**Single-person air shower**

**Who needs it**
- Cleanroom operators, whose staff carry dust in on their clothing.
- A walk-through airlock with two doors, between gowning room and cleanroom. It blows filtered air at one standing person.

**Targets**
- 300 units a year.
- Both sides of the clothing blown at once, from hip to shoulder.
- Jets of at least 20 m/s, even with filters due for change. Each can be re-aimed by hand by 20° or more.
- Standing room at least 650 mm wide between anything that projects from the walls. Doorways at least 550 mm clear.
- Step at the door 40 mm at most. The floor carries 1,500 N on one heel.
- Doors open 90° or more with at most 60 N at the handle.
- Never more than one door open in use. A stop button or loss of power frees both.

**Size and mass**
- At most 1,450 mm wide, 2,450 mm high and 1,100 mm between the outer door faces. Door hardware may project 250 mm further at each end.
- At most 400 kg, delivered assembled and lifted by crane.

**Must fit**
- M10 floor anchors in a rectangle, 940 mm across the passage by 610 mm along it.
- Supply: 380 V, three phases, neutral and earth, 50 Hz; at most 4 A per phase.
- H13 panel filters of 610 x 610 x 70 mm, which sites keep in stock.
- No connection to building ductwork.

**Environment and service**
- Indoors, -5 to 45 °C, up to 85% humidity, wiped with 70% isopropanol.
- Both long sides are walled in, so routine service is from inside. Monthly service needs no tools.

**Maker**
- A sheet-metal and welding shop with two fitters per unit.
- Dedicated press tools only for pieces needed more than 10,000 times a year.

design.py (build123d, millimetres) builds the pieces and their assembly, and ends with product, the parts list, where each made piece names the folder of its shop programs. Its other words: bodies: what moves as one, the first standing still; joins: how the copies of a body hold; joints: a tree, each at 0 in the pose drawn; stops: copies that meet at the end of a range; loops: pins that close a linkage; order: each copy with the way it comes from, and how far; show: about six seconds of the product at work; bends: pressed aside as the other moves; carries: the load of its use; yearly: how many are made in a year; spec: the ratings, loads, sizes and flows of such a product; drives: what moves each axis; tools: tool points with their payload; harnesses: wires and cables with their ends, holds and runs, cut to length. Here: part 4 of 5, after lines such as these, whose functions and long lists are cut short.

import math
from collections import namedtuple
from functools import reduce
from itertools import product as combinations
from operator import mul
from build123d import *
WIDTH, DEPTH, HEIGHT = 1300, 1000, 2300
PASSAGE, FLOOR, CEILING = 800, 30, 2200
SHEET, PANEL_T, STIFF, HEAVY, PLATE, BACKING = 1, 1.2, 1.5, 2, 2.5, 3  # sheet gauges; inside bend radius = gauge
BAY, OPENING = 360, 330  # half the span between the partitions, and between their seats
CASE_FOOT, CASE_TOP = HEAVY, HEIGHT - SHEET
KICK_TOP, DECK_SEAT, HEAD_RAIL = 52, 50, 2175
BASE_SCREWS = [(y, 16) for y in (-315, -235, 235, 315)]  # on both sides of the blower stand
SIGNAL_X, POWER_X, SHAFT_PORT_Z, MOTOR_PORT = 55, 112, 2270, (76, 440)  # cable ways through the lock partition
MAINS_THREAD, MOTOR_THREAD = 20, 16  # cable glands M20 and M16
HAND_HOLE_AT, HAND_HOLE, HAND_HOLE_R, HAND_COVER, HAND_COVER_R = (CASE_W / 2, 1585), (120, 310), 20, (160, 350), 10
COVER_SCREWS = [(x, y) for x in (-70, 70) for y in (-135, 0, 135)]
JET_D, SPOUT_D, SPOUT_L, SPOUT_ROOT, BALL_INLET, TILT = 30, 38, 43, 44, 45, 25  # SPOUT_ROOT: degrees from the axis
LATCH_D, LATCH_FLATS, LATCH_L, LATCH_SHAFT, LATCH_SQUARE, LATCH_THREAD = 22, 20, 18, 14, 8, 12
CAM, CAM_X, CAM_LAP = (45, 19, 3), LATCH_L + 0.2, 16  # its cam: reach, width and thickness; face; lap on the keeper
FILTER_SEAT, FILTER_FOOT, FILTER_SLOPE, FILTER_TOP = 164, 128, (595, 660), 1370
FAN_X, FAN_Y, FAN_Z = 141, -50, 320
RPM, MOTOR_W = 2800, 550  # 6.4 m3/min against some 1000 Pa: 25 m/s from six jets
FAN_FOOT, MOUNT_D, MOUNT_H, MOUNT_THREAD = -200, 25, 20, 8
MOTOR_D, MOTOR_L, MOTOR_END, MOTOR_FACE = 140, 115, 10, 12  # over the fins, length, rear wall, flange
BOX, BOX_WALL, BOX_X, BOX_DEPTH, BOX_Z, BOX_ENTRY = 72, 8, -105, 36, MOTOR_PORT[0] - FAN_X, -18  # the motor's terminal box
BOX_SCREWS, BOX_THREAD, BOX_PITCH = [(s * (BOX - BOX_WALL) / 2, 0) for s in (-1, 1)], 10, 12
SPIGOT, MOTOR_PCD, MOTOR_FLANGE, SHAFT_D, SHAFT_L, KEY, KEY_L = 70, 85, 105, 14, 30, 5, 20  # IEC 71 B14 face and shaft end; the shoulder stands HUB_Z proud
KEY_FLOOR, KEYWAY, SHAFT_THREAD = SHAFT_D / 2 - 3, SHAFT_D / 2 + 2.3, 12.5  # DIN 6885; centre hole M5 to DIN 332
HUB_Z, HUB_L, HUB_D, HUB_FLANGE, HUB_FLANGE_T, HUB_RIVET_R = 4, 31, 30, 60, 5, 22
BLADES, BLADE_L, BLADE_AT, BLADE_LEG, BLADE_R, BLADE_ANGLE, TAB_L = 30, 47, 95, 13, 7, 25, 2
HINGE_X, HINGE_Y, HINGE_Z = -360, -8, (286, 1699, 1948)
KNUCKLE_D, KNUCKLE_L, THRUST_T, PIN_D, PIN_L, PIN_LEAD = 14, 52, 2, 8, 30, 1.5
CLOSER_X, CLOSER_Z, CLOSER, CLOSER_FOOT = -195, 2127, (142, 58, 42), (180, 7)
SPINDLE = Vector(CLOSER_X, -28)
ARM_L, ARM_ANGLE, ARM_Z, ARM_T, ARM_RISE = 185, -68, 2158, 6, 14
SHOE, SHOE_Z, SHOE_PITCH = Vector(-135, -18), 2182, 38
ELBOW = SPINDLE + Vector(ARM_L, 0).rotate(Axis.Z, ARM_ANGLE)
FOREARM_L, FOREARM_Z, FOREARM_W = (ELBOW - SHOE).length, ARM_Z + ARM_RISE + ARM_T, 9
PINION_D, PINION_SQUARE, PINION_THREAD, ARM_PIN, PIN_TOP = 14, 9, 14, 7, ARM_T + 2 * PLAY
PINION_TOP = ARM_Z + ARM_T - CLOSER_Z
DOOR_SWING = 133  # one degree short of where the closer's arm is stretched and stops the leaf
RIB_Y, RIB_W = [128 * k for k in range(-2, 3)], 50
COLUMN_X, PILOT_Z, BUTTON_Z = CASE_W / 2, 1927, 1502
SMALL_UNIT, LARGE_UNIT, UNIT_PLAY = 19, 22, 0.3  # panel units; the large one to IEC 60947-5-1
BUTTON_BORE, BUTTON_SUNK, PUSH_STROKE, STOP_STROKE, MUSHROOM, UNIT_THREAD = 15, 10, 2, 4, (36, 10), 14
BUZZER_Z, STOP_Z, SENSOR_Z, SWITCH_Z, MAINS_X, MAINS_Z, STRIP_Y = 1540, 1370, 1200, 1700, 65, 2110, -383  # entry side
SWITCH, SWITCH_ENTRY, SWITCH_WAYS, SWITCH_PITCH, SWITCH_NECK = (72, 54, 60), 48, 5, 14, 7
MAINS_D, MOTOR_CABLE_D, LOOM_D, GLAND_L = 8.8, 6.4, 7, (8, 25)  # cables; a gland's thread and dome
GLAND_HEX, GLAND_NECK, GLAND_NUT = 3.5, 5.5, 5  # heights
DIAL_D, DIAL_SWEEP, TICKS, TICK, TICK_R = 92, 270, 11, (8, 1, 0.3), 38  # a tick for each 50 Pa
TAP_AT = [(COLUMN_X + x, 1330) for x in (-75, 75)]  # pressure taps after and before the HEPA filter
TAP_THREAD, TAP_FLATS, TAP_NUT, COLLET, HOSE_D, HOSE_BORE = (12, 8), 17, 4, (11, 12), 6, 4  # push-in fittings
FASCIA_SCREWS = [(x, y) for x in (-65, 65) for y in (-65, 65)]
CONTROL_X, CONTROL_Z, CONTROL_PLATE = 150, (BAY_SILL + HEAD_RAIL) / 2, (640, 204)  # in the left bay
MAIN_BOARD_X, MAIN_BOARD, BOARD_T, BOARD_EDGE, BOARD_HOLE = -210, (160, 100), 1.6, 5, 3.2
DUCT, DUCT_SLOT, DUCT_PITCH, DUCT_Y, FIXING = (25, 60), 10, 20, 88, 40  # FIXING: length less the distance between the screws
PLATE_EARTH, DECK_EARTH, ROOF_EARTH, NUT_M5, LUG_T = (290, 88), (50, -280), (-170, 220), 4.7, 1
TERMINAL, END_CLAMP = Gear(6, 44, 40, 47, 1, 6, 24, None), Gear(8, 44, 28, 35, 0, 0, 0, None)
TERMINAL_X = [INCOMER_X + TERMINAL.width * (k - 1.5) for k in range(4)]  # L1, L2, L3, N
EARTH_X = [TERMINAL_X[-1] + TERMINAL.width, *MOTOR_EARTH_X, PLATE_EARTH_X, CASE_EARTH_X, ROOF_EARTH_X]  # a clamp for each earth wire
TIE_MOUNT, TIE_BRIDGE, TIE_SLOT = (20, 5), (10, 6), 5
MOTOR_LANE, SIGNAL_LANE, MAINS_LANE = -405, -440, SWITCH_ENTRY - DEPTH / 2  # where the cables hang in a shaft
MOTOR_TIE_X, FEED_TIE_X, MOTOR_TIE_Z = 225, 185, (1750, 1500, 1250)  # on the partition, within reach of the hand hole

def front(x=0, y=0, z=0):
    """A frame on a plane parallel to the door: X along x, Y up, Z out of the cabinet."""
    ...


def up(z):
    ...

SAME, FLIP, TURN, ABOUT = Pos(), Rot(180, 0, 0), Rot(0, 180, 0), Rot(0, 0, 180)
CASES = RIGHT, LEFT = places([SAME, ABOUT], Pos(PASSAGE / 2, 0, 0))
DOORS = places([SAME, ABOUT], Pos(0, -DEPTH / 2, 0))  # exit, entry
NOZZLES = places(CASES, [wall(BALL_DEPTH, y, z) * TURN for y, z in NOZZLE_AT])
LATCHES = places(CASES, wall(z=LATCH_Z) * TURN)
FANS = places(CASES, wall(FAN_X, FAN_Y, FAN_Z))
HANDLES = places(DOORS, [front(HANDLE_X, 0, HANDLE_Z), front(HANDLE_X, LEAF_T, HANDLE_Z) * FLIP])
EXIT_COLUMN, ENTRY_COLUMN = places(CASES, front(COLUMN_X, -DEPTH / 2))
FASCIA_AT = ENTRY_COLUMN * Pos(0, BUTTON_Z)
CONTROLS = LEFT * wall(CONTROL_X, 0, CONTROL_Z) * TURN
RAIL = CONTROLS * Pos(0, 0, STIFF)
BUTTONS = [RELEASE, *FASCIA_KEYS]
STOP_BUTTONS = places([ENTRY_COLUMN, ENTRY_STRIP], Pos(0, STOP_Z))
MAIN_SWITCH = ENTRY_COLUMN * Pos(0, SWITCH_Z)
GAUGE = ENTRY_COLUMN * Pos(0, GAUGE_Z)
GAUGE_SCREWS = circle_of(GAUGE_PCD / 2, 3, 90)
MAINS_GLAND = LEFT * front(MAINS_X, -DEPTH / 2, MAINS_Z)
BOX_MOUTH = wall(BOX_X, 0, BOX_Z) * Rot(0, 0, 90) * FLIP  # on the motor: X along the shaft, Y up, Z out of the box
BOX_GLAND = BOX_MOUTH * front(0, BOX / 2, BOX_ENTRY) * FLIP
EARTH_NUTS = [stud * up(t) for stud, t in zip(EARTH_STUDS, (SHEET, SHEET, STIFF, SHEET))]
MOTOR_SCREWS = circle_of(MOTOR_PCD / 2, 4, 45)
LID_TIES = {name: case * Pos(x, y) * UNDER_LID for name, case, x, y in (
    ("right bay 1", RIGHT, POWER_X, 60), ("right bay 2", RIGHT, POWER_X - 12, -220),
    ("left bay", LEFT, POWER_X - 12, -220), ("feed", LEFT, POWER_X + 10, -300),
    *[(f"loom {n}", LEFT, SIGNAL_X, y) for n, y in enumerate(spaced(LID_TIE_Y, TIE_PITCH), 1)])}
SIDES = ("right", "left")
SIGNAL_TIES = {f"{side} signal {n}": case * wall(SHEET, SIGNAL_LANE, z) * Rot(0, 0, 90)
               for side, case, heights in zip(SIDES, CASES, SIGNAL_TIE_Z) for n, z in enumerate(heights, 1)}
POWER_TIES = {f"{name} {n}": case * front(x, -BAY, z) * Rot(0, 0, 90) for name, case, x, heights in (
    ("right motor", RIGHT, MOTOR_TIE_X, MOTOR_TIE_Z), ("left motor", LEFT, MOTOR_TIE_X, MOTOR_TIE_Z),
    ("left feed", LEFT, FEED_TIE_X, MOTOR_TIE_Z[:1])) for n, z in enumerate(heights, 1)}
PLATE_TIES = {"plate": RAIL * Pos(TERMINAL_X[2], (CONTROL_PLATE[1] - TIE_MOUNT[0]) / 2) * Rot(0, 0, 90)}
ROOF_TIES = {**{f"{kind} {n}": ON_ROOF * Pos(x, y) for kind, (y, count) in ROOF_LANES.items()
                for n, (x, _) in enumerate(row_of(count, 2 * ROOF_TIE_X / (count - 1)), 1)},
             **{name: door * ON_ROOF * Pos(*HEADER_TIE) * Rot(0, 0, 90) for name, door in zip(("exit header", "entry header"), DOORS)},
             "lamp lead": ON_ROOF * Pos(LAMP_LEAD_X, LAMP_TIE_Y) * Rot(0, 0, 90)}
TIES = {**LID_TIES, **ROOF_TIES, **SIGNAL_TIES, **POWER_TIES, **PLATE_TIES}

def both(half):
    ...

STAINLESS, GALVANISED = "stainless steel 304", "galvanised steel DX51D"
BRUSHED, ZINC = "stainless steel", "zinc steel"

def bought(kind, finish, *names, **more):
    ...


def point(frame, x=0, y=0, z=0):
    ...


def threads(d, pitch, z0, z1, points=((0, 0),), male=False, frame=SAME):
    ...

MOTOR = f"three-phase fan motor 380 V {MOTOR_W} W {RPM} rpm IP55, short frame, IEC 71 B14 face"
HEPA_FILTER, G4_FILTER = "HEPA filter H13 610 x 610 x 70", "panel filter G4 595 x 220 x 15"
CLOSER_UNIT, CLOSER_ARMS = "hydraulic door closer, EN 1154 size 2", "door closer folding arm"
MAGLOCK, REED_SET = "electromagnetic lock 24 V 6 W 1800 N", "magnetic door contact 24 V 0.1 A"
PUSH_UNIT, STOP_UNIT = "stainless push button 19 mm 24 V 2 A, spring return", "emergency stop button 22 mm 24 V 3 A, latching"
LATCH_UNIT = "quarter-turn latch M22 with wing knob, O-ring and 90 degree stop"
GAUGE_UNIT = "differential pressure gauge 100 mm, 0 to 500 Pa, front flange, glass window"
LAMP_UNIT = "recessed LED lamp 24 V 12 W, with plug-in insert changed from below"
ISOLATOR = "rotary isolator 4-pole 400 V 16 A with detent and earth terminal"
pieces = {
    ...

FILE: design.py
    **bought(MOTOR, "grey paint", "Motor", material="aluminium A380", grams=4800,
             threads=threads(6, 1, 0, -MOTOR_FACE, MOTOR_SCREWS) + threads(4, 0.7, 0, -BOX_THREAD, BOX_SCREWS, frame=BOX_MOUTH)
             + threads(MOTOR_THREAD, 1.5, 0, -BOX_WALL, frame=BOX_GLAND)),
    **bought("terminal box lid 72 x 72", "grey paint", "Terminal lid", material="aluminium A380"),
    **bought(MOTOR, "steel", "Motor shaft", material="steel C45", grams=1800,
             threads=threads(5, 0.8, HUB_Z + SHAFT_L, HUB_Z + SHAFT_L - SHAFT_THREAD)),
    **bought("parallel key DIN 6885 A 5 x 5 x 20", "steel", "Shaft key", material="steel C45"),
    **bought("anti-vibration mount 25 x 20 with two M6 bushes", "black rubber", "Rubber mount", grams=25,
             threads=threads(6, 1, 0, MOUNT_THREAD) + threads(6, 1, MOUNT_H, MOUNT_H - MOUNT_THREAD)),
    **bought(HEPA_FILTER, "aluminium", "HEPA frame", material="aluminium 6063-T6", grams=2000),
    **bought(HEPA_FILTER, "white plastic", "HEPA filter media", material="glass fibre paper", grams=1500),
    **bought(G4_FILTER, "aluminium", "Prefilter frame", material="aluminium 6063-T6", grams=220),
    **bought(G4_FILTER, "white plastic", "Prefilter media", material="polyester felt", grams=60),
    **bought(LATCH_UNIT, "black plastic", "Latch housing", material="PA6-GF30", threads=threads(LATCH_D, 1.5, 0, -LATCH_L, male=True)),
    **bought(LATCH_UNIT, "black paint", "Latch knob", material="zinc",
             threads=threads(6, 1, -CAM_X - CAM[2], LATCH_THREAD - CAM_X - CAM[2])),
    **bought("cam 45 for a quarter-turn latch", BRUSHED, "Latch cam", material=STAINLESS),
    **bought("panel nut M22 x 1.5", "black plastic", "Stop nut", "Sensor nut", "Buzzer nut", "Switch nut", "Latch nut", material="PA6-GF30",
             threads=threads(LARGE_UNIT, 1.5, 0, 4)),
    **bought("panel nut M19 x 1", BRUSHED, "Pilot nut", "Button nut", material=STAINLESS, threads=threads(SMALL_UNIT, 1, 0, 3)),
    **bought("weld nut DIN 929 M12", BRUSHED, "Lifting nut", material=STAINLESS, threads=threads(12, 1.75, 0, 10)),
    **bought("snap-in cable grommet 32", "black plastic", "Shaft grommet", "Roof grommet", "Header grommet", material="PA6"),
    **bought("lift-off flag hinge 106 mm, pin half with thrust ring", BRUSHED, "Hinge pin", material=STAINLESS),
    **bought("lift-off flag hinge 106 mm, socket half", BRUSHED, "Hinge socket", material=STAINLESS),
    **bought("paper honeycomb 38 mm, cut to size", "brown card", "Door core", material="card", grams=1200),
    **bought("toughened glass 438 x 1268 x 5", "clear", "Pane", material="glass"),
    **bought("glass 56 x 40 x 2, edges ground", "clear", "Display window", material="glass"),
    **bought("EPDM glazing H strip 27 x 10, joined to a ring", "black rubber", "Glazing gasket", material="rubber EPDM"),
    **bought(CLOSER_UNIT, "#8f9396 paint", "Closer", material="aluminium A380", grams=850),
    **bought(CLOSER_UNIT, "chrome", "Closer pinion", material="steel C45", grams=90,
             threads=threads(6, 1, PINION_TOP, PINION_TOP - PINION_THREAD)),
    **bought(CLOSER_ARMS, "#b4b7b9 paint", "Closer arm", "Closer forearm", material="mild steel S235"),
    **bought("door closer shoe", "#8f9396 paint", "Closer shoe", material="mild steel S235", threads=threads(4, 0.7, PIN_TOP, -4)),
    **bought("ISO7089 M4", BRUSHED, "Forearm washer"),
    **bought(MAGLOCK, "aluminium", "Lock magnet", material="mild steel S235", grams=900),
    **bought("armature plate 130 x 33 x 11 with guide pins, for a magnetic lock", ZINC, "Armature", material="mild steel S235"),
    **bought(REED_SET, "white plastic", "Reed switch", material="ABS", grams=12),
    **bought("actuating magnet for a door contact", "white plastic", "Door magnet", material="ABS", grams=16),
    **bought(LAMP_UNIT, "white plastic", "Ceiling lamp", material="aluminium 6063-T6", grams=400),
    **bought(LAMP_UNIT, "white plastic", "Lamp insert", material="aluminium 6063-T6", grams=250),
    **bought("top-hat rail EN 60715 35 x 7.5", ZINC, "DIN rail", material=GALVANISED),
    **bought("slotted wiring duct 25 x 60, cut to length", "grey plastic", "Wire duct", "Upper duct", material="PVC"),
    **bought("snap-on cover 25 for wiring duct, cut to length", "grey plastic", "Duct cover", "Upper duct cover", material="PVC"),
    **bought("snap-on end stop for rail 35", "grey plastic", "End clamp", material="PA6 V0"),
    **bought("self-adhesive cable tie mount 20 x 20", "white plastic", "Tie mount", material="PA6"),
    **bought("circuit breaker 3-pole 400 V D6 A", "white plastic", "Main breaker", material="PA6 V0", grams=330),
    **bought("circuit breaker 1-pole 230 V C2 A", "white plastic", "Control breaker", material="PA6 V0", grams=110),
    **bought("contactor 3-pole 400 V 9 A, coil 24 V 5 W", "dark grey plastic", "Contactor", material="PA6 V0", grams=480),
    **bought("thermal overload relay 1 to 1.6 A on rail base", "dark grey plastic", "Overload relay", material="PA6 V0", grams=180),
    **bought("rail power supply 230 V to 24 V 60 W", "dark grey plastic", "Power supply", material="PC V0", grams=190),
    **bought("rail terminal 4 mm2 800 V 32 A", "grey plastic", "Terminal", material="PA6 V0", grams=9),
    **bought("rail earth terminal 4 mm2", "green plastic", "Earth terminal", material="PA6 V0", grams=14),
    **bought("LED pilot lamp 19 mm 24 V 0.4 W, red and green, common anode", "chrome", "Pilot lamp", material=STAINLESS, grams=22,
             threads=threads(SMALL_UNIT, 1, 0, -UNIT_THREAD, male=True)),
    **bought(PUSH_UNIT, "chrome", "Push switch", material=STAINLESS, grams=22, threads=threads(SMALL_UNIT, 1, 0, -UNIT_THREAD, male=True)),
    **bought(PUSH_UNIT, "chrome", "Push button", material=STAINLESS, grams=5),
    **bought(STOP_UNIT, "yellow plastic", "Stop switch", material="PA6 V0", grams=30,
             threads=threads(LARGE_UNIT, 1.5, 0, -UNIT_THREAD, male=True)),
    **bought(STOP_UNIT, "red plastic", "Stop button", material="PA6", grams=10),
    **bought("infrared presence sensor M22 24 V 0.5 W, three wires, PNP", "black plastic", "Presence sensor", material="ABS", grams=35,
             threads=threads(LARGE_UNIT, 1.5, 0, -30, male=True)),
    **bought("panel buzzer 22 mm 24 V 0.5 W, 80 dB", "black plastic", "Buzzer", material="PC V0", grams=20,
             threads=threads(LARGE_UNIT, 1.5, 0, -UNIT_THREAD, male=True)),
    **bought(ISOLATOR, "grey plastic", "Main switch", material="PA6 V0", grams=140,
             threads=threads(LARGE_UNIT, 1.5, -SHEET, SWITCH_NECK, male=True)),
    **bought(ISOLATOR, "red plastic", "Switch knob", material="PA6", grams=18),
    **bought("cable gland M20 x 1.5", "grey plastic", "Mains gland", material="PA6",
             threads=threads(MAINS_THREAD, 1.5, 0, -GLAND_L[0], male=True)),
    **bought("gland nut M20 x 1.5", "grey plastic", "Mains gland nut", material="PA6", threads=threads(MAINS_THREAD, 1.5, 0, GLAND_NUT)),
    **bought("cable gland M16 x 1.5", "grey plastic", "Cable gland", "Motor gland", material="PA6",
             threads=threads(MOTOR_THREAD, 1.5, 0, -GLAND_L[0], male=True)),
    **bought("gland nut M16 x 1.5", BRUSHED, "Cable gland nut", material=STAINLESS, threads=threads(MOTOR_THREAD, 1.5, 0, GLAND_NUT)),
    **bought(GAUGE_UNIT, "white paint", "Filter gauge", material="aluminium A380", grams=380),
    **bought(GAUGE_UNIT, "black paint", "Gauge pointer", material="aluminium 5052-H32", grams=1),
    **bought(GAUGE_UNIT, "clear", "Gauge glass", material="glass", grams=50),
    **bought("bulkhead push-in fitting M12 x 1 for hose 6, with face seal", BRUSHED, "Pressure tap", material=STAINLESS,
             threads=threads(TAP_THREAD[0], 1, 0, -TAP_THREAD[1], male=True)),
    **bought("bulkhead nut M12 x 1", BRUSHED, "Tap nut", material=STAINLESS, threads=threads(TAP_THREAD[0], 1, 0, TAP_NUT)),
    **bought("neutral-cure silicone sealant for cleanrooms", "grey rubber", "Deck bead", "Filter bead", material="silicone"),
    **bought("ORING 65x4", "black rubber", "Nozzle seal", material="rubber EPDM"),  # 50 Shore A, PTFE-coated: some 40 N at the spout aim a jet
    **bought("spacer washer 5.3 x 10 x 2", BRUSHED, "Panel spacer", "Service spacer", "Cover spacer", material=STAINLESS),
    # Clinch nuts, studs and standoffs are the hardened kind for stainless sheet, which flows into their grooves; their join is "press"
    **bought("CLINCH M4", BRUSHED, "Cover nut", "Lid nut", "Fascia nut", "Gauge nut"),
    **bought("CLINCH M5", BRUSHED, "Panel nut", "Jamb nut", "Roof nut", "Header nut", "Plate nut"),
    **bought("CLINCH M6", BRUSHED, "Filter nut"),
    **bought("STUD M3x8", BRUSHED, "Nozzle stud"),
    **bought("STUD M4x10", BRUSHED, "Ceiling stud"),
    **bought("STUD M5x16", BRUSHED, "Earth stud"),
    **bought("STANDOFF M3x12", BRUSHED, "Standoff"),
    **bought("ISO10511 M3", BRUSHED, "Nozzle nut"),
    **bought("ISO4032 M4", BRUSHED, "Ceiling nut"),
    **bought("ISO4032 M5", BRUSHED, "Earth nut"),
    **bought("ISO7040 M5", BRUSHED, "Tie nut", "Lug nut"),
    **bought("ISO7089 M6", BRUSHED, "Arm washer", "Cam washer", "Mount washer", "Stand washer"),
    # The fasteners of blowers, HEPA filters, latches, hinges, closers, locks and lamp are set with threadlocker, which is not drawn
    **bought("ISO7380 M4x8", BRUSHED, "Cover screw", "Lid screw", "Fascia screw", "Gauge screw", "Forearm screw"),
    **bought("ISO7380 M5x8", BRUSHED, "Roof screw", "Panel screw", "Service screw", "Jamb screw", "Header screw", "Plate screw"),
    **bought("ISO7380 M5x16", BRUSHED, "Closer screw", "Shoe screw"),
    **bought("ISO7380 M6x12", BRUSHED, "Motor screw", "Arm screw"),
    **bought("ISO7380 M6x16", BRUSHED, "Handle screw"),
    **bought("button head screw M12 x 20", BRUSHED, "Blanking screw", material=STAINLESS, threads=threads(12, 1.75, 0, -20, male=True)),
    **bought("ISO4762 M4x10", BRUSHED, "Terminal lid screw"),
    **bought("ISO4762 M4x45", BRUSHED, "Magnet screw"),
    **bought("ISO4762 M5x12", BRUSHED, "Hub screw"),
    **bought("ISO4762 M5x75", BRUSHED, "Tie bolt"),
    **bought("ISO4017 M6x10", BRUSHED, "Mount screw", "Stand screw", "Cam screw"),
    **bought("ISO4762 M6x90", BRUSHED, "Filter screw"),
    **bought("ISO10642 M5x12", BRUSHED, "Jamb hinge screw", "Door hinge screw"),
    **bought("ISO10642 M6x25", BRUSHED, "Armature screw"),
    **bought("ISO7045 M3x6", BRUSHED, "Board screw"),
    **bought("TAPPING 4.2x13", BRUSHED, "Base screw", "Rail screw", "Duct screw"),
    **bought("TAPPING 2.9x16", BRUSHED, "Reed screw", "Door magnet screw"),
    **bought("RIVET 3x3.5", ZINC, "Inlet rivet"),
    **bought("RIVET 4x6.2", ZINC, "Hub rivet"),
}


def one(name, k=0):
    return f"{name}-{k + 1}"


def some(name, count, k=0):
    """The copies of a piece in module k, where each module has count of them."""
    return [one(name, k * count + i) for i in range(count)]


def each(k, *names):
    return [one(name, k) for name in names]


def mounts(ties, k=None):
    """The tie mounts of those names; with k, only the ones in that side case."""
    return [one("Tie mount", n) for n, (name, at) in enumerate(TIES.items()) if name in ties and k in (None, int(at.position.X < 0))]


def way(frame, x=0, y=0, z=0):
    return [round(v, 6) for v in (frame * Pos(x, y, z)).position - frame.position]


def join(kind, host, copies):
    joins.extend([copy, host, kind] for copy in ([copies] if isinstance(copies, str) else copies))


def joint(name, kind, on, copies, frame, **more):
    """A body and its joint, about or along the frame's Z."""
    bodies[name] = copies
    joints.append({"name": name, "type": kind, "on": on, "moves": name, "at": point(frame), "axis": way(frame, z=1), **more})


def put(copies, frame=None, *moves, **more):
    """A step of the order; the moves lead from the piece's place outward, in the frame's axes."""
    step = {"put": [copies] if isinstance(copies, str) else copies, **more}
    return {**step, "path": [way(frame, *move) for move in moves]} if moves else step


def group(name, *steps):
    return {"group": name, "steps": list(steps)}


def X(d):
    return d, 0, 0


def Y(d):
    return 0, d, 0


def Z(d):
    return 0, 0, d


ENDS, LOCK_SKINS = ("exit", "entry"), ("Exit skin-1", "Entry skin-1")
LOCK_PARTITIONS = each(0, "Lock partition", "Gauge partition")
RAIL_UNITS = [*each(0, "Main breaker", "Control breaker", "Contactor", "Power supply"), *some("Overload relay", 2)]
RAIL_TERMINALS = some("Terminal", len(TERMINAL_X)) + some("Earth terminal", len(EARTH_X))
COLUMN_NUTS = some("Fascia nut", len(FASCIA_SCREWS)) + some("Gauge nut", len(GAUGE_SCREWS))
SILL_BEARERS, TREAD_BEARERS = some("Floor bearer", 2), some("Tread bearer", 2)
DUCT_COPIES, DUCT_COVERS = each(0, "Wire duct", "Upper duct"), each(0, "Duct cover", "Upper duct cover")
bodies, joins, joints, stops, loops, drives, bends = {"cabinet": ["Base pan-1"]}, [], [], [], [], [], []

# ---------------------------------------------------------------- side cases
# TIG and spot welds. Every seam is sealed with silicone; only the beads round decks and filter walls are drawn
for k, side in enumerate(SIDES):
    partitions, skins = [LOCK_PARTITIONS[k], one("Hinge partition", k)], [LOCK_SKINS[k], one("Hinge skin", k)]
    join("weld", one("Sole", k), [*partitions, *skins, *each(k, "Kick rail", "Blower stand")])
    join("weld", one("Case lid", k), [*skins, one("Head rail", k)])
    join("weld", one("Filter wall", k), each(k, "Fan deck", "Filter ledge"))
    join("weld", one("Lifting beam", k), some("Lifting nut", 2, k))
    join("weld", *skins)
    join("press", one("Filter wall", k), some("Filter nut", 4, k))
    join("press", partitions[0], some("Cover nut", len(COVER_SCREWS), k))
    join("weld", partitions[0], one("Cable gland nut", k))  # tacked on at the bench, as no hand reaches it once the shaft is shut
    join("press", one("Top deck", k), one("Earth stud", k))
    for host, bead in zip(each(k, "Fan deck", "Top deck", "Filter wall"), [*some("Deck bead", 2, k), one("Filter bead", k)]):
        join("weld", host, skins)  # at the seam's flanges, where the welds don't show
        join("glue", bead, [host, *skins])
    join("snap", partitions[0], some("Shaft grommet", 2, k))
    for n, (channel, outside) in enumerate(zip(partitions, skins), 2 * k):
        join("weld", channel, [outside, *each(k, "Fan deck", "Top deck", "Filter wall", "Head rail", "Lifting beam")])
        join("press", channel, some("Panel nut", 7, n))
        join("press", outside, some("Jamb nut", 5, n) + some("Roof nut", 2, n))
    for host, foam in (("Nozzle panel", "Nozzle gasket"), ("Service panel", "Service gasket"), ("Return grille", "Grille gasket"),
                       ("HEPA frame", "Filter gasket"), ("Fan deck", "Outlet gasket"), ("Hand cover", "Cover gasket")):
        join("glue", one(host, k), one(foam, k))

    *across, on_grille = some("Panel stiffener", 5, k)
    join("weld", one("Nozzle panel", k), across + some("Upright stiffener", 2, k) + some("Nozzle dish", 6, k))
    for n in range(6 * k, 6 * k + 6):
        join("press", one("Nozzle dish", n), some("Nozzle stud", 3, n))
        joint(f"nozzle {n + 1}", "ball", "cabinet", [one("Nozzle ball", n)], NOZZLES[n], range=[-TILT, TILT],
              holds_by=each(n, "Nozzle seal", "Nozzle ball"))

    strips = [on_grille, *some("Prefilter rail", 3, k), *some("Grille cleat", 2, k)]
    join("weld", one("Return grille", k), strips)
    join("weld", *each(k, "Fan deck", "Latch keeper"))
    join("glue", *each(k, "Prefilter frame", "Prefilter media"))
    join("glue", *each(k, "HEPA frame", "HEPA filter media"))
    join("rests", *each(k, "Filter ledge", "HEPA frame"))
    join("rests", one("Prefilter rail", 3 * k + 2), one("Prefilter frame", k))
    joint(f"{side} grille", "slide", "cabinet",
          each(k, "Return grille", "Grille gasket", "Prefilter frame", "Prefilter media", "Latch housing", "Latch nut") + strips,
          CASES[k] * up(KICK_TOP) * Rot(0, -45, 0), range=[0, 200], loose=True, after={f"{side} latch": 90})  # it has no guide: it is lifted off with its cleats
    joint(f"{side} latch", "hinge", f"{side} grille", each(k, "Latch knob", "Latch cam", "Cam washer", "Cam screw"), LATCHES[k],
          range=[0, 90], holds_by=each(k, "Latch housing", "Latch knob"))

    for host in each(k, "Wheel disc", "Wheel ring"):
        join("stake", host, some("Wheel blade", BLADES, k))  # the tabs are peened, and the wheel is then balanced as one
    joint(f"{side} fan", "hinge", "cabinet",
          [*each(k, "Motor shaft", "Shaft key", "Wheel hub", "Wheel disc", "Wheel ring", "Hub washer", "Hub screw"),
           *some("Wheel blade", BLADES, k), *some("Hub rivet", 4, k)], FANS[k])
    torque = round(MOTOR_W / (RPM * math.pi / 30), 2)
    drives.append({"joint": f"{side} fan", "by": each(k, "Motor", "Motor shaft"), "rated": torque, "peak": 2 * torque,
                   "speed": 6 * RPM, "brake": False})

join("weld", "Base pan-1", some("Base rib", len(RIB_Y)))
join("glue", "Tread plate-1", ["Base pan-1", *TREAD_BEARERS])
join("press", "Roof case-1", [*some("Header nut", 6), *some("Lid nut", 8), *some("Ceiling stud", 4), "Earth stud-4"])
join("snap", "Roof case-1", some("Roof grommet", 4) + some("Header grommet", 4))
join("snap", "Ceiling lamp-1", "Lamp insert-1")

# ---------------------------------------------------------------- doors
for k, end in enumerate(ENDS):
    header, outer, inner = each(k, "Header", "Outer door pan", "Inner door pan")
    for post, strip in zip(each(k, "Hinge jamb", "Lock jamb"), some("Jamb seal", 2, k)):
        join("weld", post, [header, one("Sill", k)])
        join("glue", post, strip)
    join("glue", one("Hinge jamb", k), some("Jamb plate", 3, k))
    join("glue", one("Sill", k), SILL_BEARERS[k])
    join("glue", header, each(k, "Head seal", "Magnet plate", "Shoe plate"))
    filling = [one("Door core", k), *some("Window stile", 2, k), *some("Window rail", 2, k)]
    join("glue", inner, [*filling, outer, one("Armature plate", k), *some("Hinge plate", 3, k), *some("Handle spacer", 2, k)])
    join("glue", outer, [*filling, *each(k, "Closer plate", "Door sweep")])
    for n, host in enumerate((outer, inner), 2 * k):
        join("snap", host, one("Glazing gasket", n))
        join("glue", one("Glazing gasket", n), some("Window liner", 2, k))
    leaf = {"Outer door pan": 1, "Inner door pan": 1, "Door core": 1, "Window stile": 2, "Window rail": 2, "Hinge plate": 3,
            "Closer plate": 1, "Armature plate": 1, "Handle spacer": 2, "Glazing gasket": 2, "Pane": 2, "Window liner": 2, "Handle": 2,
            "Handle screw": 4, "Door sweep": 1, "Hinge socket": 3, "Door hinge screw": 9, "Armature pad": 1, "Armature": 1,
            "Armature screw": 1, "Door magnet": 1, "Door magnet screw": 2, "Closer": 1, "Closer screw": 4}
    joint(f"{end} door", "hinge", "cabinet", [copy for name, count in leaf.items() for copy in some(name, count, k)],
          DOORS[k] * Pos(HINGE_X, HINGE_Y, HINGE_Z[1]) * FLIP, range=[0, DOOR_SWING],
          holds_by="hand")  # let go, it is shut by the closer's spring, and the magnet locks it
    joint(f"{end} closer arm", "hinge", f"{end} door", each(k, "Closer pinion", "Closer arm", "Arm washer", "Arm screw"),
          DOORS[k] * Pos(SPINDLE) * up(CLOSER_Z))
    joint(f"{end} forearm", "hinge", "cabinet", [one("Closer forearm", k)], DOORS[k] * Pos(SHOE) * up(FOREARM_Z + ARM_T / 2))
    loops.append({"between": [f"{end} closer arm", f"{end} forearm"], "at": point(DOORS[k] * Pos(ELBOW), z=FOREARM_Z + ARM_T / 2), "axis": Z(1)})
    stops.append({"joint": f"{end} door", "at": 0, "between": each(k, "Armature", "Lock magnet")})
    bends += [each(k, "Door sweep", "Sill"), *[[lip, inner] for lip in (*some("Jamb seal", 2, k), one("Head seal", k))]]

# ---------------------------------------------------------------- controls
for n, channel in enumerate(("Gauge partition-1", "Hinge partition-2")):
    join("weld", channel, one("Plate bracket", n))
    join("press", one("Plate bracket", n), some("Plate nut", 2, n))
join("press", "Mounting plate-1", [*some("Standoff", 6), "Earth stud-3"])
join("press", "Fascia-1", some("Standoff", 10)[6:])
join("press", "Entry skin-1", COLUMN_NUTS)
join("glue", "Roof case-1", mounts(ROOF_TIES))
join("glue", "Mounting plate-1", mounts(PLATE_TIES))
for k, outside in enumerate(LOCK_SKINS):
    join("glue", one("Case lid", k), mounts(LID_TIES, k))
    join("glue", outside, mounts(SIGNAL_TIES, k))
    join("glue", LOCK_PARTITIONS[k], mounts(POWER_TIES, k))
for channel, cover in zip(DUCT_COPIES, DUCT_COVERS):
    join("snap", channel, cover)
join("glue", "Fascia-1", "Display window-1")
join("snap", "DIN rail-1", RAIL_UNITS + RAIL_TERMINALS + some("End clamp", 2))
for n, name in enumerate(("release button", "lamp key", "shorter key", "longer key")):
    joint(name, "slide", "cabinet", [one("Push button", n)], BUTTONS[n] * FLIP, range=[0, PUSH_STROKE],
          holds_by=each(n, "Push switch", "Push button"))  # its spring holds it out; it doesn't stay in
for n, name in enumerate(("outer stop button", "inner stop button")):
    joint(name, "slide", "cabinet", [one("Stop button", n)], STOP_BUTTONS[n] * FLIP, range=[0, STOP_STROKE],
          holds_by=each(n, "Stop switch", "Stop button"))
joint("main switch", "hinge", "cabinet", ["Switch knob-1"], MAIN_SWITCH, range=[0, 90], holds_by=["Main switch-1", "Switch knob-1"])
joint("gauge pointer", "hinge", "cabinet", ["Gauge pointer-1"], GAUGE * FLIP, range=[0, DIAL_SWEEP], holds_by="load")


# ---------------------------------------------------------------- order of assembly
def with_parts(host, parts, frame, move, *more):
    """A sheet with what is pressed into it or stuck on it at the bench."""
    return group(host, put(host), put(parts, frame, move), *more)


def from_chamber(copies, case, *first, depth=0, drop=0):
    """What is carried in by the doorway and goes depth into a side case; drop takes it under the header."""
    return put(copies, case, *first, X(-depth - PASSAGE / 2), *[Z(-drop)] * bool(drop), Y(-1.5 * DEPTH))


def case_steps(k):
    case, a, b = CASES[k], 2 * k, 2 * k + 1
    hinge, stand, filter_wall, top_deck, beam = each(k, "Hinge partition", "Blower stand", "Filter wall", "Top deck", "Lifting beam")
    lock, skins = LOCK_PARTITIONS[k], (LOCK_SKINS[k], one("Hinge skin", k))
    brackets = some("Plate bracket", 2) if case is LEFT else []
    in_shaft = {name: point(case.inverse() * at) for name, at in {**SIGNAL_TIES, **POWER_TIES}.items() if mounts([name], k)}
    column_nuts = {"Entry skin-1": [put(COLUMN_NUTS, ENTRY_COLUMN, Z(-20))]}
    return [
        with_parts(lock, some("Panel nut", 7, a), case, X(10), put(some("Cover nut", len(COVER_SCREWS), k), case, Y(-10)),
                   put(one("Cable gland nut", k), case, Y(-10))),
        with_parts(hinge, some("Panel nut", 7, b), case, X(10)),
        *[with_parts(host, some("Jamb nut", 5, n) + some("Roof nut", 2, n), case, X(10), *column_nuts.get(host, []))
          for n, host in zip((a, b), skins)],
        with_parts(beam, some("Lifting nut", 2, k), case, Z(-100)),
        *[with_parts(host, some("Plate nut", 2, n), case, X(30)) for n, host in enumerate(brackets)],
        with_parts(top_deck, one("Earth stud", k), case, Z(-20)),
        group(filter_wall, put(filter_wall), put(some("Filter nut", 4, k), case, X(100)), put(one("Filter ledge", k), case, X(-60))),
        group(f"{SIDES[k]} case",
              put(one("Sole", k)), put(stand, case, Z(50)), put(f"@{hinge}", case, Z(50)),
              put(each(k, "Kick rail", "Head rail", "Fan deck"), case, Y(-50)), put(f"@{filter_wall}", case, Z(25), Y(-50)),
              put(f"@{top_deck}", case, Y(-50)), put(f"@{lock}", case, Y(-200)),
              *[put(f"@{host}", case, Z(400)) for host in (*brackets, beam)],
              *[put(f"@{host}", case, X(20), Y(y), X(300)) for host, y in zip(skins, both(10))], put(one("Case lid", k), case, Z(50)),
              put(one("Latch keeper", k), case, Z(-20), X(-100)), put([*some("Deck bead", 2, k), one("Filter bead", k)], in_place="poured"),
              put(one("Outlet gasket", k), case, Z(-120), X(-300)),
              put(some("Shaft grommet", 2, k), case, Y(60), Z(-200), X(-200)), put(mounts(LID_TIES, k), case, Z(-200), X(-200)),
              *[put(mounts([name]), case, *through_hand_hole((COLUMN_X - x, SIGNAL_LANE - y, 0), COLUMN_X, z))
                for name, (x, y, z) in in_shaft.items()],
              put(one("Cable gland", k), case, Y(60), X(-200))),
    ]


def through_hand_hole(first, x, z):
    """The way out of the lock side's cable shaft."""
    return first, (HAND_HOLE_AT[0] - x, 0, HAND_HOLE_AT[1] - z), Y(250), X(-PASSAGE / 2), Y(-DEPTH)


def blower_steps(k):
    fan, case, name = FANS[k], CASES[k], SIDES[k]
    return [
        group(f"{name} wheel", put(one("Wheel hub", k)), put(one("Wheel disc", k), fan, Z(40)), put(some("Hub rivet", 4, k), fan, Z(40)),
              put(some("Wheel blade", BLADES, k), fan, Z(40)), put(one("Wheel ring", k), fan, Z(20))),
        group(f"{name} inlet", put(one("Inlet plate", k)), put(one("Inlet ring", k), fan, Z(40)), put(one("Inlet guard", k), fan, Z(30)),
              put(some("Inlet rivet", 4, k), fan, Z(30))),
        group(f"{name} blower", put(each(k, "Motor", "Motor shaft")), put(one("Shaft key", k), fan, X(80)),
              put(one("Motor plate", k), fan, Z(150)), put(some("Motor screw", 4, k), fan, Z(50)), put(f"@{name} wheel", fan, Z(50)),
              put(one("Hub washer", k), fan, Z(40)), put(one("Hub screw", k), fan, Z(40)), put(one("Scroll wrapper", k), fan, Z(80)),
              put(f"@{name} inlet", fan, Z(60)), put(some("Tie bolt", 6, k), fan, Z(-200)), put(some("Tie nut", 6, k), fan, Z(30)),
              put(one("Motor gland", k), fan, Y(20), Z(-100))),
        # The blower slides in over the stand, and is lifted to its gasket while the mounts are pushed under its feet.
        from_chamber(f"@{name} blower", case, Z(2 - MOUNT_H), depth=FAN_X),
        *[from_chamber(some("Rubber mount", 4, k)[n::2], case, Y(y), depth=FAN_X) for n, y in enumerate(both(60))],
        *[step for part in ("washer", "screw") for step in (
            from_chamber(some(f"Stand {part}", 4, k), case, Z(-20), depth=FAN_X),
            from_chamber(some(f"Mount {part}", 2, 2 * k), case, Z(20)),
            *[from_chamber(rear, case, Z(12), Y(y), depth=FAN_X) for rear, y in zip(some(f"Mount {part}", 2, 2 * k + 1), both(60))])],
    ]


def frame_steps(k):
    door, name = DOORS[k], ENDS[k]
    header, hinge_jamb = each(k, "Header", "Hinge jamb")
    return [
        group(header, put(header), put(one("Magnet plate", k), door, Z(70)), put(one("Shoe plate", k), door, Y(10), Z(40))),
        group(f"{name} frame", put(hinge_jamb), put(some("Jamb plate", 3, k), door, X(-50)), put(f"@{header}", door, X(50)),
              put(one("Sill", k), door, X(50)), put(one("Lock jamb", k), door, X(50)), put(some("Hinge pin", 3, k), door, Y(-60)),
              put(some("Jamb hinge screw", 9, k), door, X(40)), put(SILL_BEARERS[k], door, Z(-50))),
        put(f"@{name} frame", door, Y(-150)),
        put(some("Jamb screw", 5, 2 * k), door, X(-80)),
        put(some("Jamb screw", 5, 3 - 2 * k), door, X(80)),
        put(some("Header screw", 3, k), door, Z(-80)),
        put(some("Jamb seal", 2, k), door, Y(-80)), put(one("Head seal", k), door, Y(-80)),
        put(each(k, "Lock magnet", "Reed switch"), door, Z(-50)),
        put(some("Magnet screw", 2, k) + some("Reed screw", 2, k), door, Z(-60)),
    ]


def control_steps():
    outside = Z(60)
    return [
        group("switchgear", put("Mounting plate-1"), put([*some("Standoff", 6), "Earth stud-3"], CONTROLS, Z(-20)),
              *[put(copies, CONTROLS, Z(100)) for copies in (
                  ["DIN rail-1", *DUCT_COPIES, *mounts(PLATE_TIES)], some("Rail screw", 2) + some("Duct screw", 4), "Controller board-1",
                  [*some("Board screw", 6), "Earth nut-3"], RAIL_UNITS, RAIL_TERMINALS[::2], RAIL_TERMINALS[1::2], some("End clamp", 2))]),
        *[from_chamber(copies, LEFT, depth=CONTROL_X, drop=200) for copies in ("@switchgear", some("Plate screw", 4))],
        *[from_chamber(one("Earth nut", k), case, Z(80)) for k, case in enumerate(CASES)],
        put("Main switch-1", LEFT, *through_hand_hole(Y(20), COLUMN_X, SWITCH_Z)),
        put("Switch nut-1", ENTRY_COLUMN, outside), put("Switch knob-1", ENTRY_COLUMN, outside),
        put(each(0, "Pilot lamp", "Push switch", "Push button"), EXIT_COLUMN, outside),
        put(["Pilot lamp-2", "Stop switch-1", "Stop button-1", "Mains gland-1"], ENTRY_COLUMN, outside),
        from_chamber(["Stop switch-2", "Stop button-2", "Presence sensor-1", "Buzzer-1"], LEFT),
        *[put(nut, case, *through_hand_hole(Y(80), COLUMN_X, z)) for nut, case, z in (
            ("Pilot nut-1", RIGHT, PILOT_Z), ("Button nut-1", RIGHT, BUTTON_Z), ("Pilot nut-2", LEFT, PILOT_Z), ("Stop nut-1", LEFT, STOP_Z))],
        put("Mains gland nut-1", LEFT, *through_hand_hole(Y(80), MAINS_X, MAINS_Z)),
        *[put(nut, LEFT, *through_hand_hole(X(COLUMN_X), COLUMN_X, z)) for nut, z in (
            ("Sensor nut-1", SENSOR_Z), ("Stop nut-2", STOP_Z), ("Buzzer nut-1", BUZZER_Z))],
        *[put(one("Pressure tap", n), LEFT, *through_hand_hole(Y(-50), *at)) for n, at in enumerate(TAP_AT)],
        from_chamber(some("Tap nut", 2), LEFT, Y(100), Z(-100), depth=FILTER_SEAT),
        put(each(0, "Filter gauge", "Gauge pointer", "Gauge glass"), GAUGE, Z(80)), put(some("Gauge screw", 3), GAUGE, outside),
        group("operating panel", put("Fascia-1"), put(some("Standoff", 10)[6:], FASCIA_AT, Z(20)), put("Display window-1", FASCIA_AT, Z(-20)),
              put(some("Push switch", 4)[1:] + some("Push button", 4)[1:], FASCIA_AT, outside),
              *[put(copies, FASCIA_AT, Z(-50)) for copies in (some("Button nut", 4)[1:], "Display board-1", some("Board screw", 10)[6:])]),
        put("@operating panel", FASCIA_AT, outside), put(some("Fascia screw", 4), FASCIA_AT, outside),
    ]


def closing_steps():
    """What goes on once the wires are laid."""
    return [
        *[from_chamber(copies, LEFT, depth=CONTROL_X, drop=200) for copies in (DUCT_COVERS, "Lug nut-3")], put("Lug nut-4", SAME, Z(120)),
        *[step for k, case in enumerate(CASES) for step in (
            from_chamber(one("Lug nut", k), case, Z(80)), from_chamber(one("Terminal lid", k), case, Y(-20)),
            from_chamber(some("Terminal lid screw", 2, k), case, Y(-20)))],
    ]


def wall_steps(k):
    case, name = CASES[k], SIDES[k]
    hepa, dishes, service = one("HEPA frame", k), some("Nozzle dish", 6, k), one("Service panel", k)
    cover, (*across, on_grille) = one("Hand cover", k), some("Panel stiffener", 5, k)
    return [
        with_parts(cover, one("Cover gasket", k), case, Y(-20), put(some("Cover spacer", len(COVER_SCREWS), k), case, Y(-20))),
        *[from_chamber(copies, case, Y(80)) for copies in (f"@{cover}", some("Cover screw", len(COVER_SCREWS), k))],
        group(hepa, put([hepa, one("HEPA filter media", k)]), put(one("Filter gasket", k), case, X(20))),
        *[from_chamber(copies, case) for copies in (f"@{hepa}", some("Filter spacer", 4, k), some("Fixing bar", 2, k), some("Filter screw", 4, k))],
        group(f"{name} nozzle panel", put(one("Nozzle panel", k)), put(across + some("Upright stiffener", 2, k), case, X(40)),
              put(dishes, case, X(-50)), put(some("Nozzle stud", 18, k), case, X(-50)),
              *[put(some(part, count, k), case, X(90)) for part, count in (
                  ("Nozzle ball", 6), ("Nozzle seal", 6), ("Nozzle retainer", 6), ("Nozzle nut", 18), ("Nozzle gasket", 1), ("Panel spacer", 10))]),
        from_chamber(f"@{name} nozzle panel", case), from_chamber(some("Panel screw", 10, k), case),
        with_parts(service, one("Service gasket", k), case, X(20), put(some("Service spacer", 4, k), case, X(20))),
        from_chamber(f"@{service}", case, drop=200), from_chamber(some("Service screw", 4, k), case, drop=200),
        group(f"{name} return grille", put(one("Return grille", k)),
              put([on_grille, *some("Prefilter rail", 3, k), *some("Grille cleat", 2, k)], case, X(40)),
              put(one("Grille gasket", k), case, X(40)), put(each(k, "Latch housing", "Latch knob"), case, X(-40)),
              *[put(part, case, X(50)) for part in each(k, "Latch nut", "Latch cam", "Cam washer", "Cam screw")],
              put(each(k, "Prefilter frame", "Prefilter media"), case, Z(130), X(50))),
        from_chamber(f"@{name} return grille", case, (-40, 0, 40)),  # it is hung with its latch open, and then latched
    ]


def door_steps(k):
    door, name = DOORS[k], ENDS[k]
    outer, out, into = one("Outer door pan", k), Y(-80), Y(80)

    def face_steps(n, side):
        return [*[put(part, door, side) for part in each(n, "Glazing gasket", "Pane", "Handle")],
                put(some("Handle screw", 2, n), HANDLES[n], Z(20), X(-50))]

    return [
        with_parts(outer, one("Closer plate", k), door, into),
        group(f"{name} leaf", put(one("Inner door pan", k)), put(some("Hinge plate", 3, k), door, out),
              put([*some("Window stile", 2, k), *some("Handle spacer", 2, k), one("Armature plate", k)], door, out),
              put(some("Window rail", 2, k), door, out), put(one("Door core", k), door, out), put(f"@{outer}", door, out),
              *face_steps(2 * k, out), *[put(half, door, into) for half in some("Window liner", 2, k)], *face_steps(2 * k + 1, into),
              put(one("Door sweep", k), door, Z(-20)), put(some("Hinge socket", 3, k), door, X(-30)),
              put(some("Door hinge screw", 9, k), door, X(-30)), put(each(k, "Armature pad", "Door magnet"), door, into),
              put(one("Armature", k), door, into), put([one("Armature screw", k), *some("Door magnet screw", 2, k)], door, into),
              put(each(k, "Closer", "Closer pinion"), door, out), put(some("Closer screw", 4, k), door, out)),
        put(f"@{name} leaf", door, Z(PIN_L + 5), Y(-100), turn={"at": point(door, HINGE_X, HINGE_Y), "axis": Z(-1), "angle": 90}),
        put(one("Closer shoe", k), door, out), put(some("Shoe screw", 2, k), door, Y(-20), Z(40), out),
        *[put(each(k, *parts), door, Z(40), out) for parts in (
            ("Closer arm", "Closer forearm"), ("Arm washer", "Forearm washer"), ("Arm screw", "Forearm screw"))],
    ]


order = [
    put("Base pan-1"), put(some("Base rib", len(RIB_Y)), SAME, Z(-50)),
    *[step for k, case in enumerate(CASES) for step in (
        *case_steps(k), put(f"@{SIDES[k]} case", case, X(100)), from_chamber(some("Base screw", len(BASE_SCREWS), k), case, X(15), Z(80)))],
    with_parts("Tread plate-1", list(TREAD_BEARERS), SAME, Z(-50)), put("@Tread plate-1", SAME, Z(HEIGHT)),
    group("roof", put("Roof case-1"), put(some("Header nut", 6), SAME, Z(120)), put([*some("Ceiling stud", 4), "Earth stud-4"], SAME, Z(-20)),
          *[put(some("Lid nut", 4, k), door, Z(-10), Y(40), Z(40)) for k, door in enumerate(DOORS)],
          put("Ceiling lamp-1", SAME, Z(120)), put([*some("Ceiling nut", 4), "Earth nut-4"], SAME, Z(120))),
    put("@roof", SAME, Z(150)),
    *[put(copies, case, X(-30), Z(100)) for k, case in enumerate(CASES) for copies in (some("Roof screw", 4, k), some("Roof grommet", 2, k))],
    *frame_steps(0), *frame_steps(1), put(some("Header grommet", 4) + mounts(ROOF_TIES), SAME, Z(120)),
    *blower_steps(0), *blower_steps(1), *control_steps(), *closing_steps(),
    put("Roof lid-1", SAME, Z(30)), put(some("Lid screw", 8) + some("Blanking screw", 4), SAME, Z(30)),
    *wall_steps(0), *wall_steps(1), put("Lamp insert-1", SAME, Z(-200), Y(-1.5 * DEPTH)), *door_steps(0), *door_steps(1),
]


# ================================================================ wiring
# Supplies: mains 380 V 3 N PE, 3.2 A, by the mains gland, main switch and main breaker; 24 V 2.5 A from the power supply,
# which the control breaker feeds with 220 V; 5 V 0.15 A from the controller's converter.
# Motors, 1.4 A each: contactor and an overload relay each; a 4 x 0.75 cable down each lock side's shaft.
# The wheels turn anticlockwise as seen on the shaft's end, so L1, L2 and L3 go to U, W and V (IEC 60034-8).
# Contactor coil, 0.2 A: controller J4, through the trip contacts of both relays.
# Lock magnets, 0.25 A each, ceiling lamp, 0.5 A, reed switches, exit pilot lamp and release button: controller J2, roof loom.
# Stop buttons: in series from +24V to SAFE, which feeds coil and lock magnets; controller J3, column loom.
# Presence sensor, buzzer, entry pilot lamp and display board: controller J3, column loom. Keys: display board J2.
# Filter gauge: two hoses 6 x 4, from the taps before and after the left HEPA filter.
# SENSE is 24 V behind a resettable fuse, for switches, sensor, buzzer and pilot lamps.
# The controller keeps one door locked while the other is open. Once someone has passed the sensor and the entry door is shut,
# it locks both and runs the fans for the set time. Its firmware is no part of this design
LINE_A, MOTOR_A, SUPPLY_A, BOARD_A, LAMP_A, LOCK_A, COIL_A, LINK_A, SIGNAL_A = 3.2, 1.4, 0.4, 1.5, 0.5, 0.25, 0.2, 0.1, 0.02
PHASES = {"L1": "brown", "L2": "black", "L3": "grey"}
MAINS_CORES = {**PHASES, "N": "blue", "PE": "green-yellow"}
MOTOR_PINS = {"U": 1, "W": 3, "V": 2, "PE": 4}  # the motor's terminals that L1, L2, L3 and earth go to
END_L = {"ferrule": 5, "ring M5": 11, "lead": 0, "open": 0, "fitting": 0, "JST SM 2": 12, "XH": 10, "VH": 16}  # from a terminal or a board to the free wire
ON_PLATE, IN_CABINET = "End clamp-1", "Gauge screw-1"  # the steps after which wires are laid
harnesses = []


def bent(corners, radius):
    """The length of a way whose corners are rounded, and three points on each bend."""
    length, points = sum((b - a).length for a, b in zip(corners, corners[1:])), []
    for a, b, c in zip(corners, corners[1:], corners[2:]):
        back, on = (a - b).normalized(), (c - b).normalized()
        half = math.radians(180 - back.get_angle(on)) / 2
        if half < 0.1:
            points.append(b)
            continue
        leg = min(radius * math.tan(half), *[(p - b).length * (0.9 if p in (corners[0], corners[-1]) else 0.48) for p in (a, c)])
        points += [b + back * leg, b + (back + on).normalized() * leg * math.tan(half / 2), b + on * leg]
        length -= 2 * leg * (1 - half / math.tan(half))
    return length, [[round(v, 1) for v in p] for p in points]


class Harness:
    """One entry of harnesses. An end's frame has Z out of the terminal and X along its row; radius is that of the fitter's bends."""

    def __init__(self, name, after, radius, d=LOOM_D):
        self.radius, self.d, self.places = radius, d, {}
        self.entry = {"name": name, "after": after, "ends": {}, "holds": {}, "runs": [], "wires": [], "cables": []}
        harnesses.append(self.entry)

    def node(self, kind, key, words, free_from):
        self.entry[kind][key], self.places[key] = words, Vector(free_from)
        return key

    def end(self, key, on, frame, by="ferrule", **more):
        words = {**({"on": on} if on else {}), "by": by, "at": point(frame), "out": way(frame, z=1), "row": way(frame, x=1), **more}
        return self.node("ends", key, words, point(frame, z=END_L[by]))

    def plug(self, key, board, frame, socket, series="XH", **more):
        return self.node("ends", key, {"board": board, "ref": socket.ref, **more}, point(frame, *socket.at, BOARD_T + END_L[series]))

    def terminals(self, key, on, gear, x, side, entry=None, **more):
        """The upper (side 1) or lower (-1) terminals of a unit on the rail."""
        frame = RAIL * front(x, side * gear.height / 2, entry or gear.entry) * (FLIP if side > 0 else SAME)
        return self.end(key, on, frame, pitch=gear.pitch, **more)

    def lug(self, key, k, heading):
        """A ring terminal between the two nuts of an earth stud."""
        return self.end(key, one("Earth stud", k), EARTH_NUTS[k] * up(NUT_M5) * Rot(0, 0, heading + 180) * Rot(0, -90, 0), "ring M5")

    def tie(self, key):
        at = point(TIES[key], z=TIE_MOUNT[1] + self.d / 2)
        return self.node("holds", key, {"tie": mounts([key])[0], "at": at, "along": way(TIES[key], x=1)}, at)

    def ties(self, row):
        return [self.tie(key) for key in TIES if key.startswith(row)]

    def gland(self, key, copy, frame, z=GLAND_L[1] - 2):
        return self.node("holds", key, {"by": copy, "at": point(frame, z=z), "along": way(frame, z=1)}, point(frame, z=z))

    def run(self, start, *onward, slack=0.008, **more):
        """A run through ends and holds, by their keys, and round the corners between them."""
        via, corners = [start], []
        for stop in onward:
            if not isinstance(stop, str):
                corners.append(Vector(stop))
                continue
            length, points = bent([self.places[start], *corners, self.places[stop]], self.radius)
            via += [round(length * (1 + slack)), *points, stop]
            start, corners = stop, []
        self.entry["runs"].append({"via": via, **more})

    def comb(self, side, first, *others, lead=()):
        """Runs from left to right in the lower (side -1) or upper duct, with a branch to each end; lead: corners after the first."""
        def in_duct(place, back=0):
            x, _, z = point(RAIL.inverse(), *place)
            return point(RAIL, x - back, side * DUCT_Y, z)

        def dress(*stops):
            reach = self.places[stops[-1]] - self.places[stops[0]]
            ducted = len(stops) == 2 or reach.dot(Vector(way(RAIL, x=1))) > DUCT_Y
            self.run(*stops, slack=0, dressed=True, **({"in": DUCT_COPIES[side > 0]} if ducted else {}))

        trunk = [first, *lead, in_duct([self.places[first], *lead][-1])]
        for key in others[:-1]:
            at = in_duct(self.places[key], self.radius + 2)
            fork = self.node("holds", f"{key} fork", {"at": at, "along": way(RAIL, x=1)}, at)
            dress(*trunk, fork)
            dress(fork, in_duct(self.places[key]), key)
            trunk = [fork]
        dress(*trunk, in_duct(self.places[others[-1]]), others[-1])

    def wire(self, net, start, end, kind, amps):
        self.entry["wires"].append([net, start, end, kind, amps])

    def fan_out(self, plug, socket, *loads):
        """Wires from the pins of a plug, in turn, to loads: (end, amps, colours)."""
        pins = enumerate(socket.nets, 1)
        for key, amps, *colours in loads:
            for n, (colour, (pin, net)) in enumerate(zip(colours, pins), 1):
                self.wire(net, f"{plug}.{pin}", f"{key}.{n}", f"AWG{22 if amps >= COIL_A else 24} {colour}", amps)

    def cable(self, size, start, end, cores, amps, pins=None):
        """The cores leave the start's pins in turn. pins: where they arrive, if not in the same order."""
        self.entry["cables"].append({"kind": f"{len(cores)}x{size} cable 500 V", "d": self.d, "from": start, "to": end, "cores": [
            [net, str(n), str(pins[n - 1] if pins else n), colour, amps * (net != "PE")] for n, (net, colour) in enumerate(cores.items(), 1)]})


def back_of(unit, length):
    return unit * up(-length) * FLIP


def corners_in(frame, *corners):
    return [point(frame, *corner) for corner in corners]


def wire_mains():
    """From outside to the main switch, and from there up the shaft to the terminals."""
    above, below = MAIN_SWITCH * front(0, SWITCH[1] / 2, -SWITCH_ENTRY) * FLIP, MAIN_SWITCH * front(0, -SWITCH[1] / 2, -SWITCH_ENTRY)
    h = Harness("Supply cable", IN_CABINET, 38, MAINS_D)
    h.run(h.end("mains", None, MAINS_GLAND * up(100) * FLIP, "open"), h.gland("gland", "Mains gland-1", MAINS_GLAND, 2 - GLAND_L[0]), slack=0)
    h.run("gland", *corners_in(LEFT, (MAINS_X, MAINS_LANE, MAINS_Z), (MAINS_X, MAINS_LANE, PILOT_Z - 30), (COLUMN_X, MAINS_LANE, SWITCH_Z + 90)),
          h.end("switch", "Main switch-1", above, pitch=SWITCH_PITCH))
    h.cable(1.5, "mains", "switch", {net + "_IN" * (net != "PE"): colour for net, colour in MAINS_CORES.items()}, LINE_A)

    h = Harness("Feed cable", IN_CABINET, 40, MAINS_D)
    lift, port = TIE_MOUNT[1] + MAINS_D / 2, POWER_X + 5
    h.run(h.end("switch", "Main switch-1", below, pitch=SWITCH_PITCH),
          *corners_in(LEFT, (COLUMN_X, MAINS_LANE, SWITCH_Z - 110), (FEED_TIE_X, -BAY - lift, SWITCH_Z - 110)), h.tie("left feed 1"),
          *corners_in(LEFT, (FEED_TIE_X, -BAY - lift, SWITCH_Z + 90), (port + 30, MOTOR_LANE - 20, PILOT_Z), (port, MOTOR_LANE - 20, SHAFT_PORT_Z),
                      (port, -BAY, SHAFT_PORT_Z + 4)), h.tie("feed"),
          point(RAIL, TERMINAL_X[2], CASE_TOP - lift - CONTROL_Z, lift), h.tie("plate"),
          h.terminals("incomer", "Terminal-3", TERMINAL, TERMINAL_X[2], 1))
    h.cable(1.5, "switch", "incomer", MAINS_CORES, LINE_A)
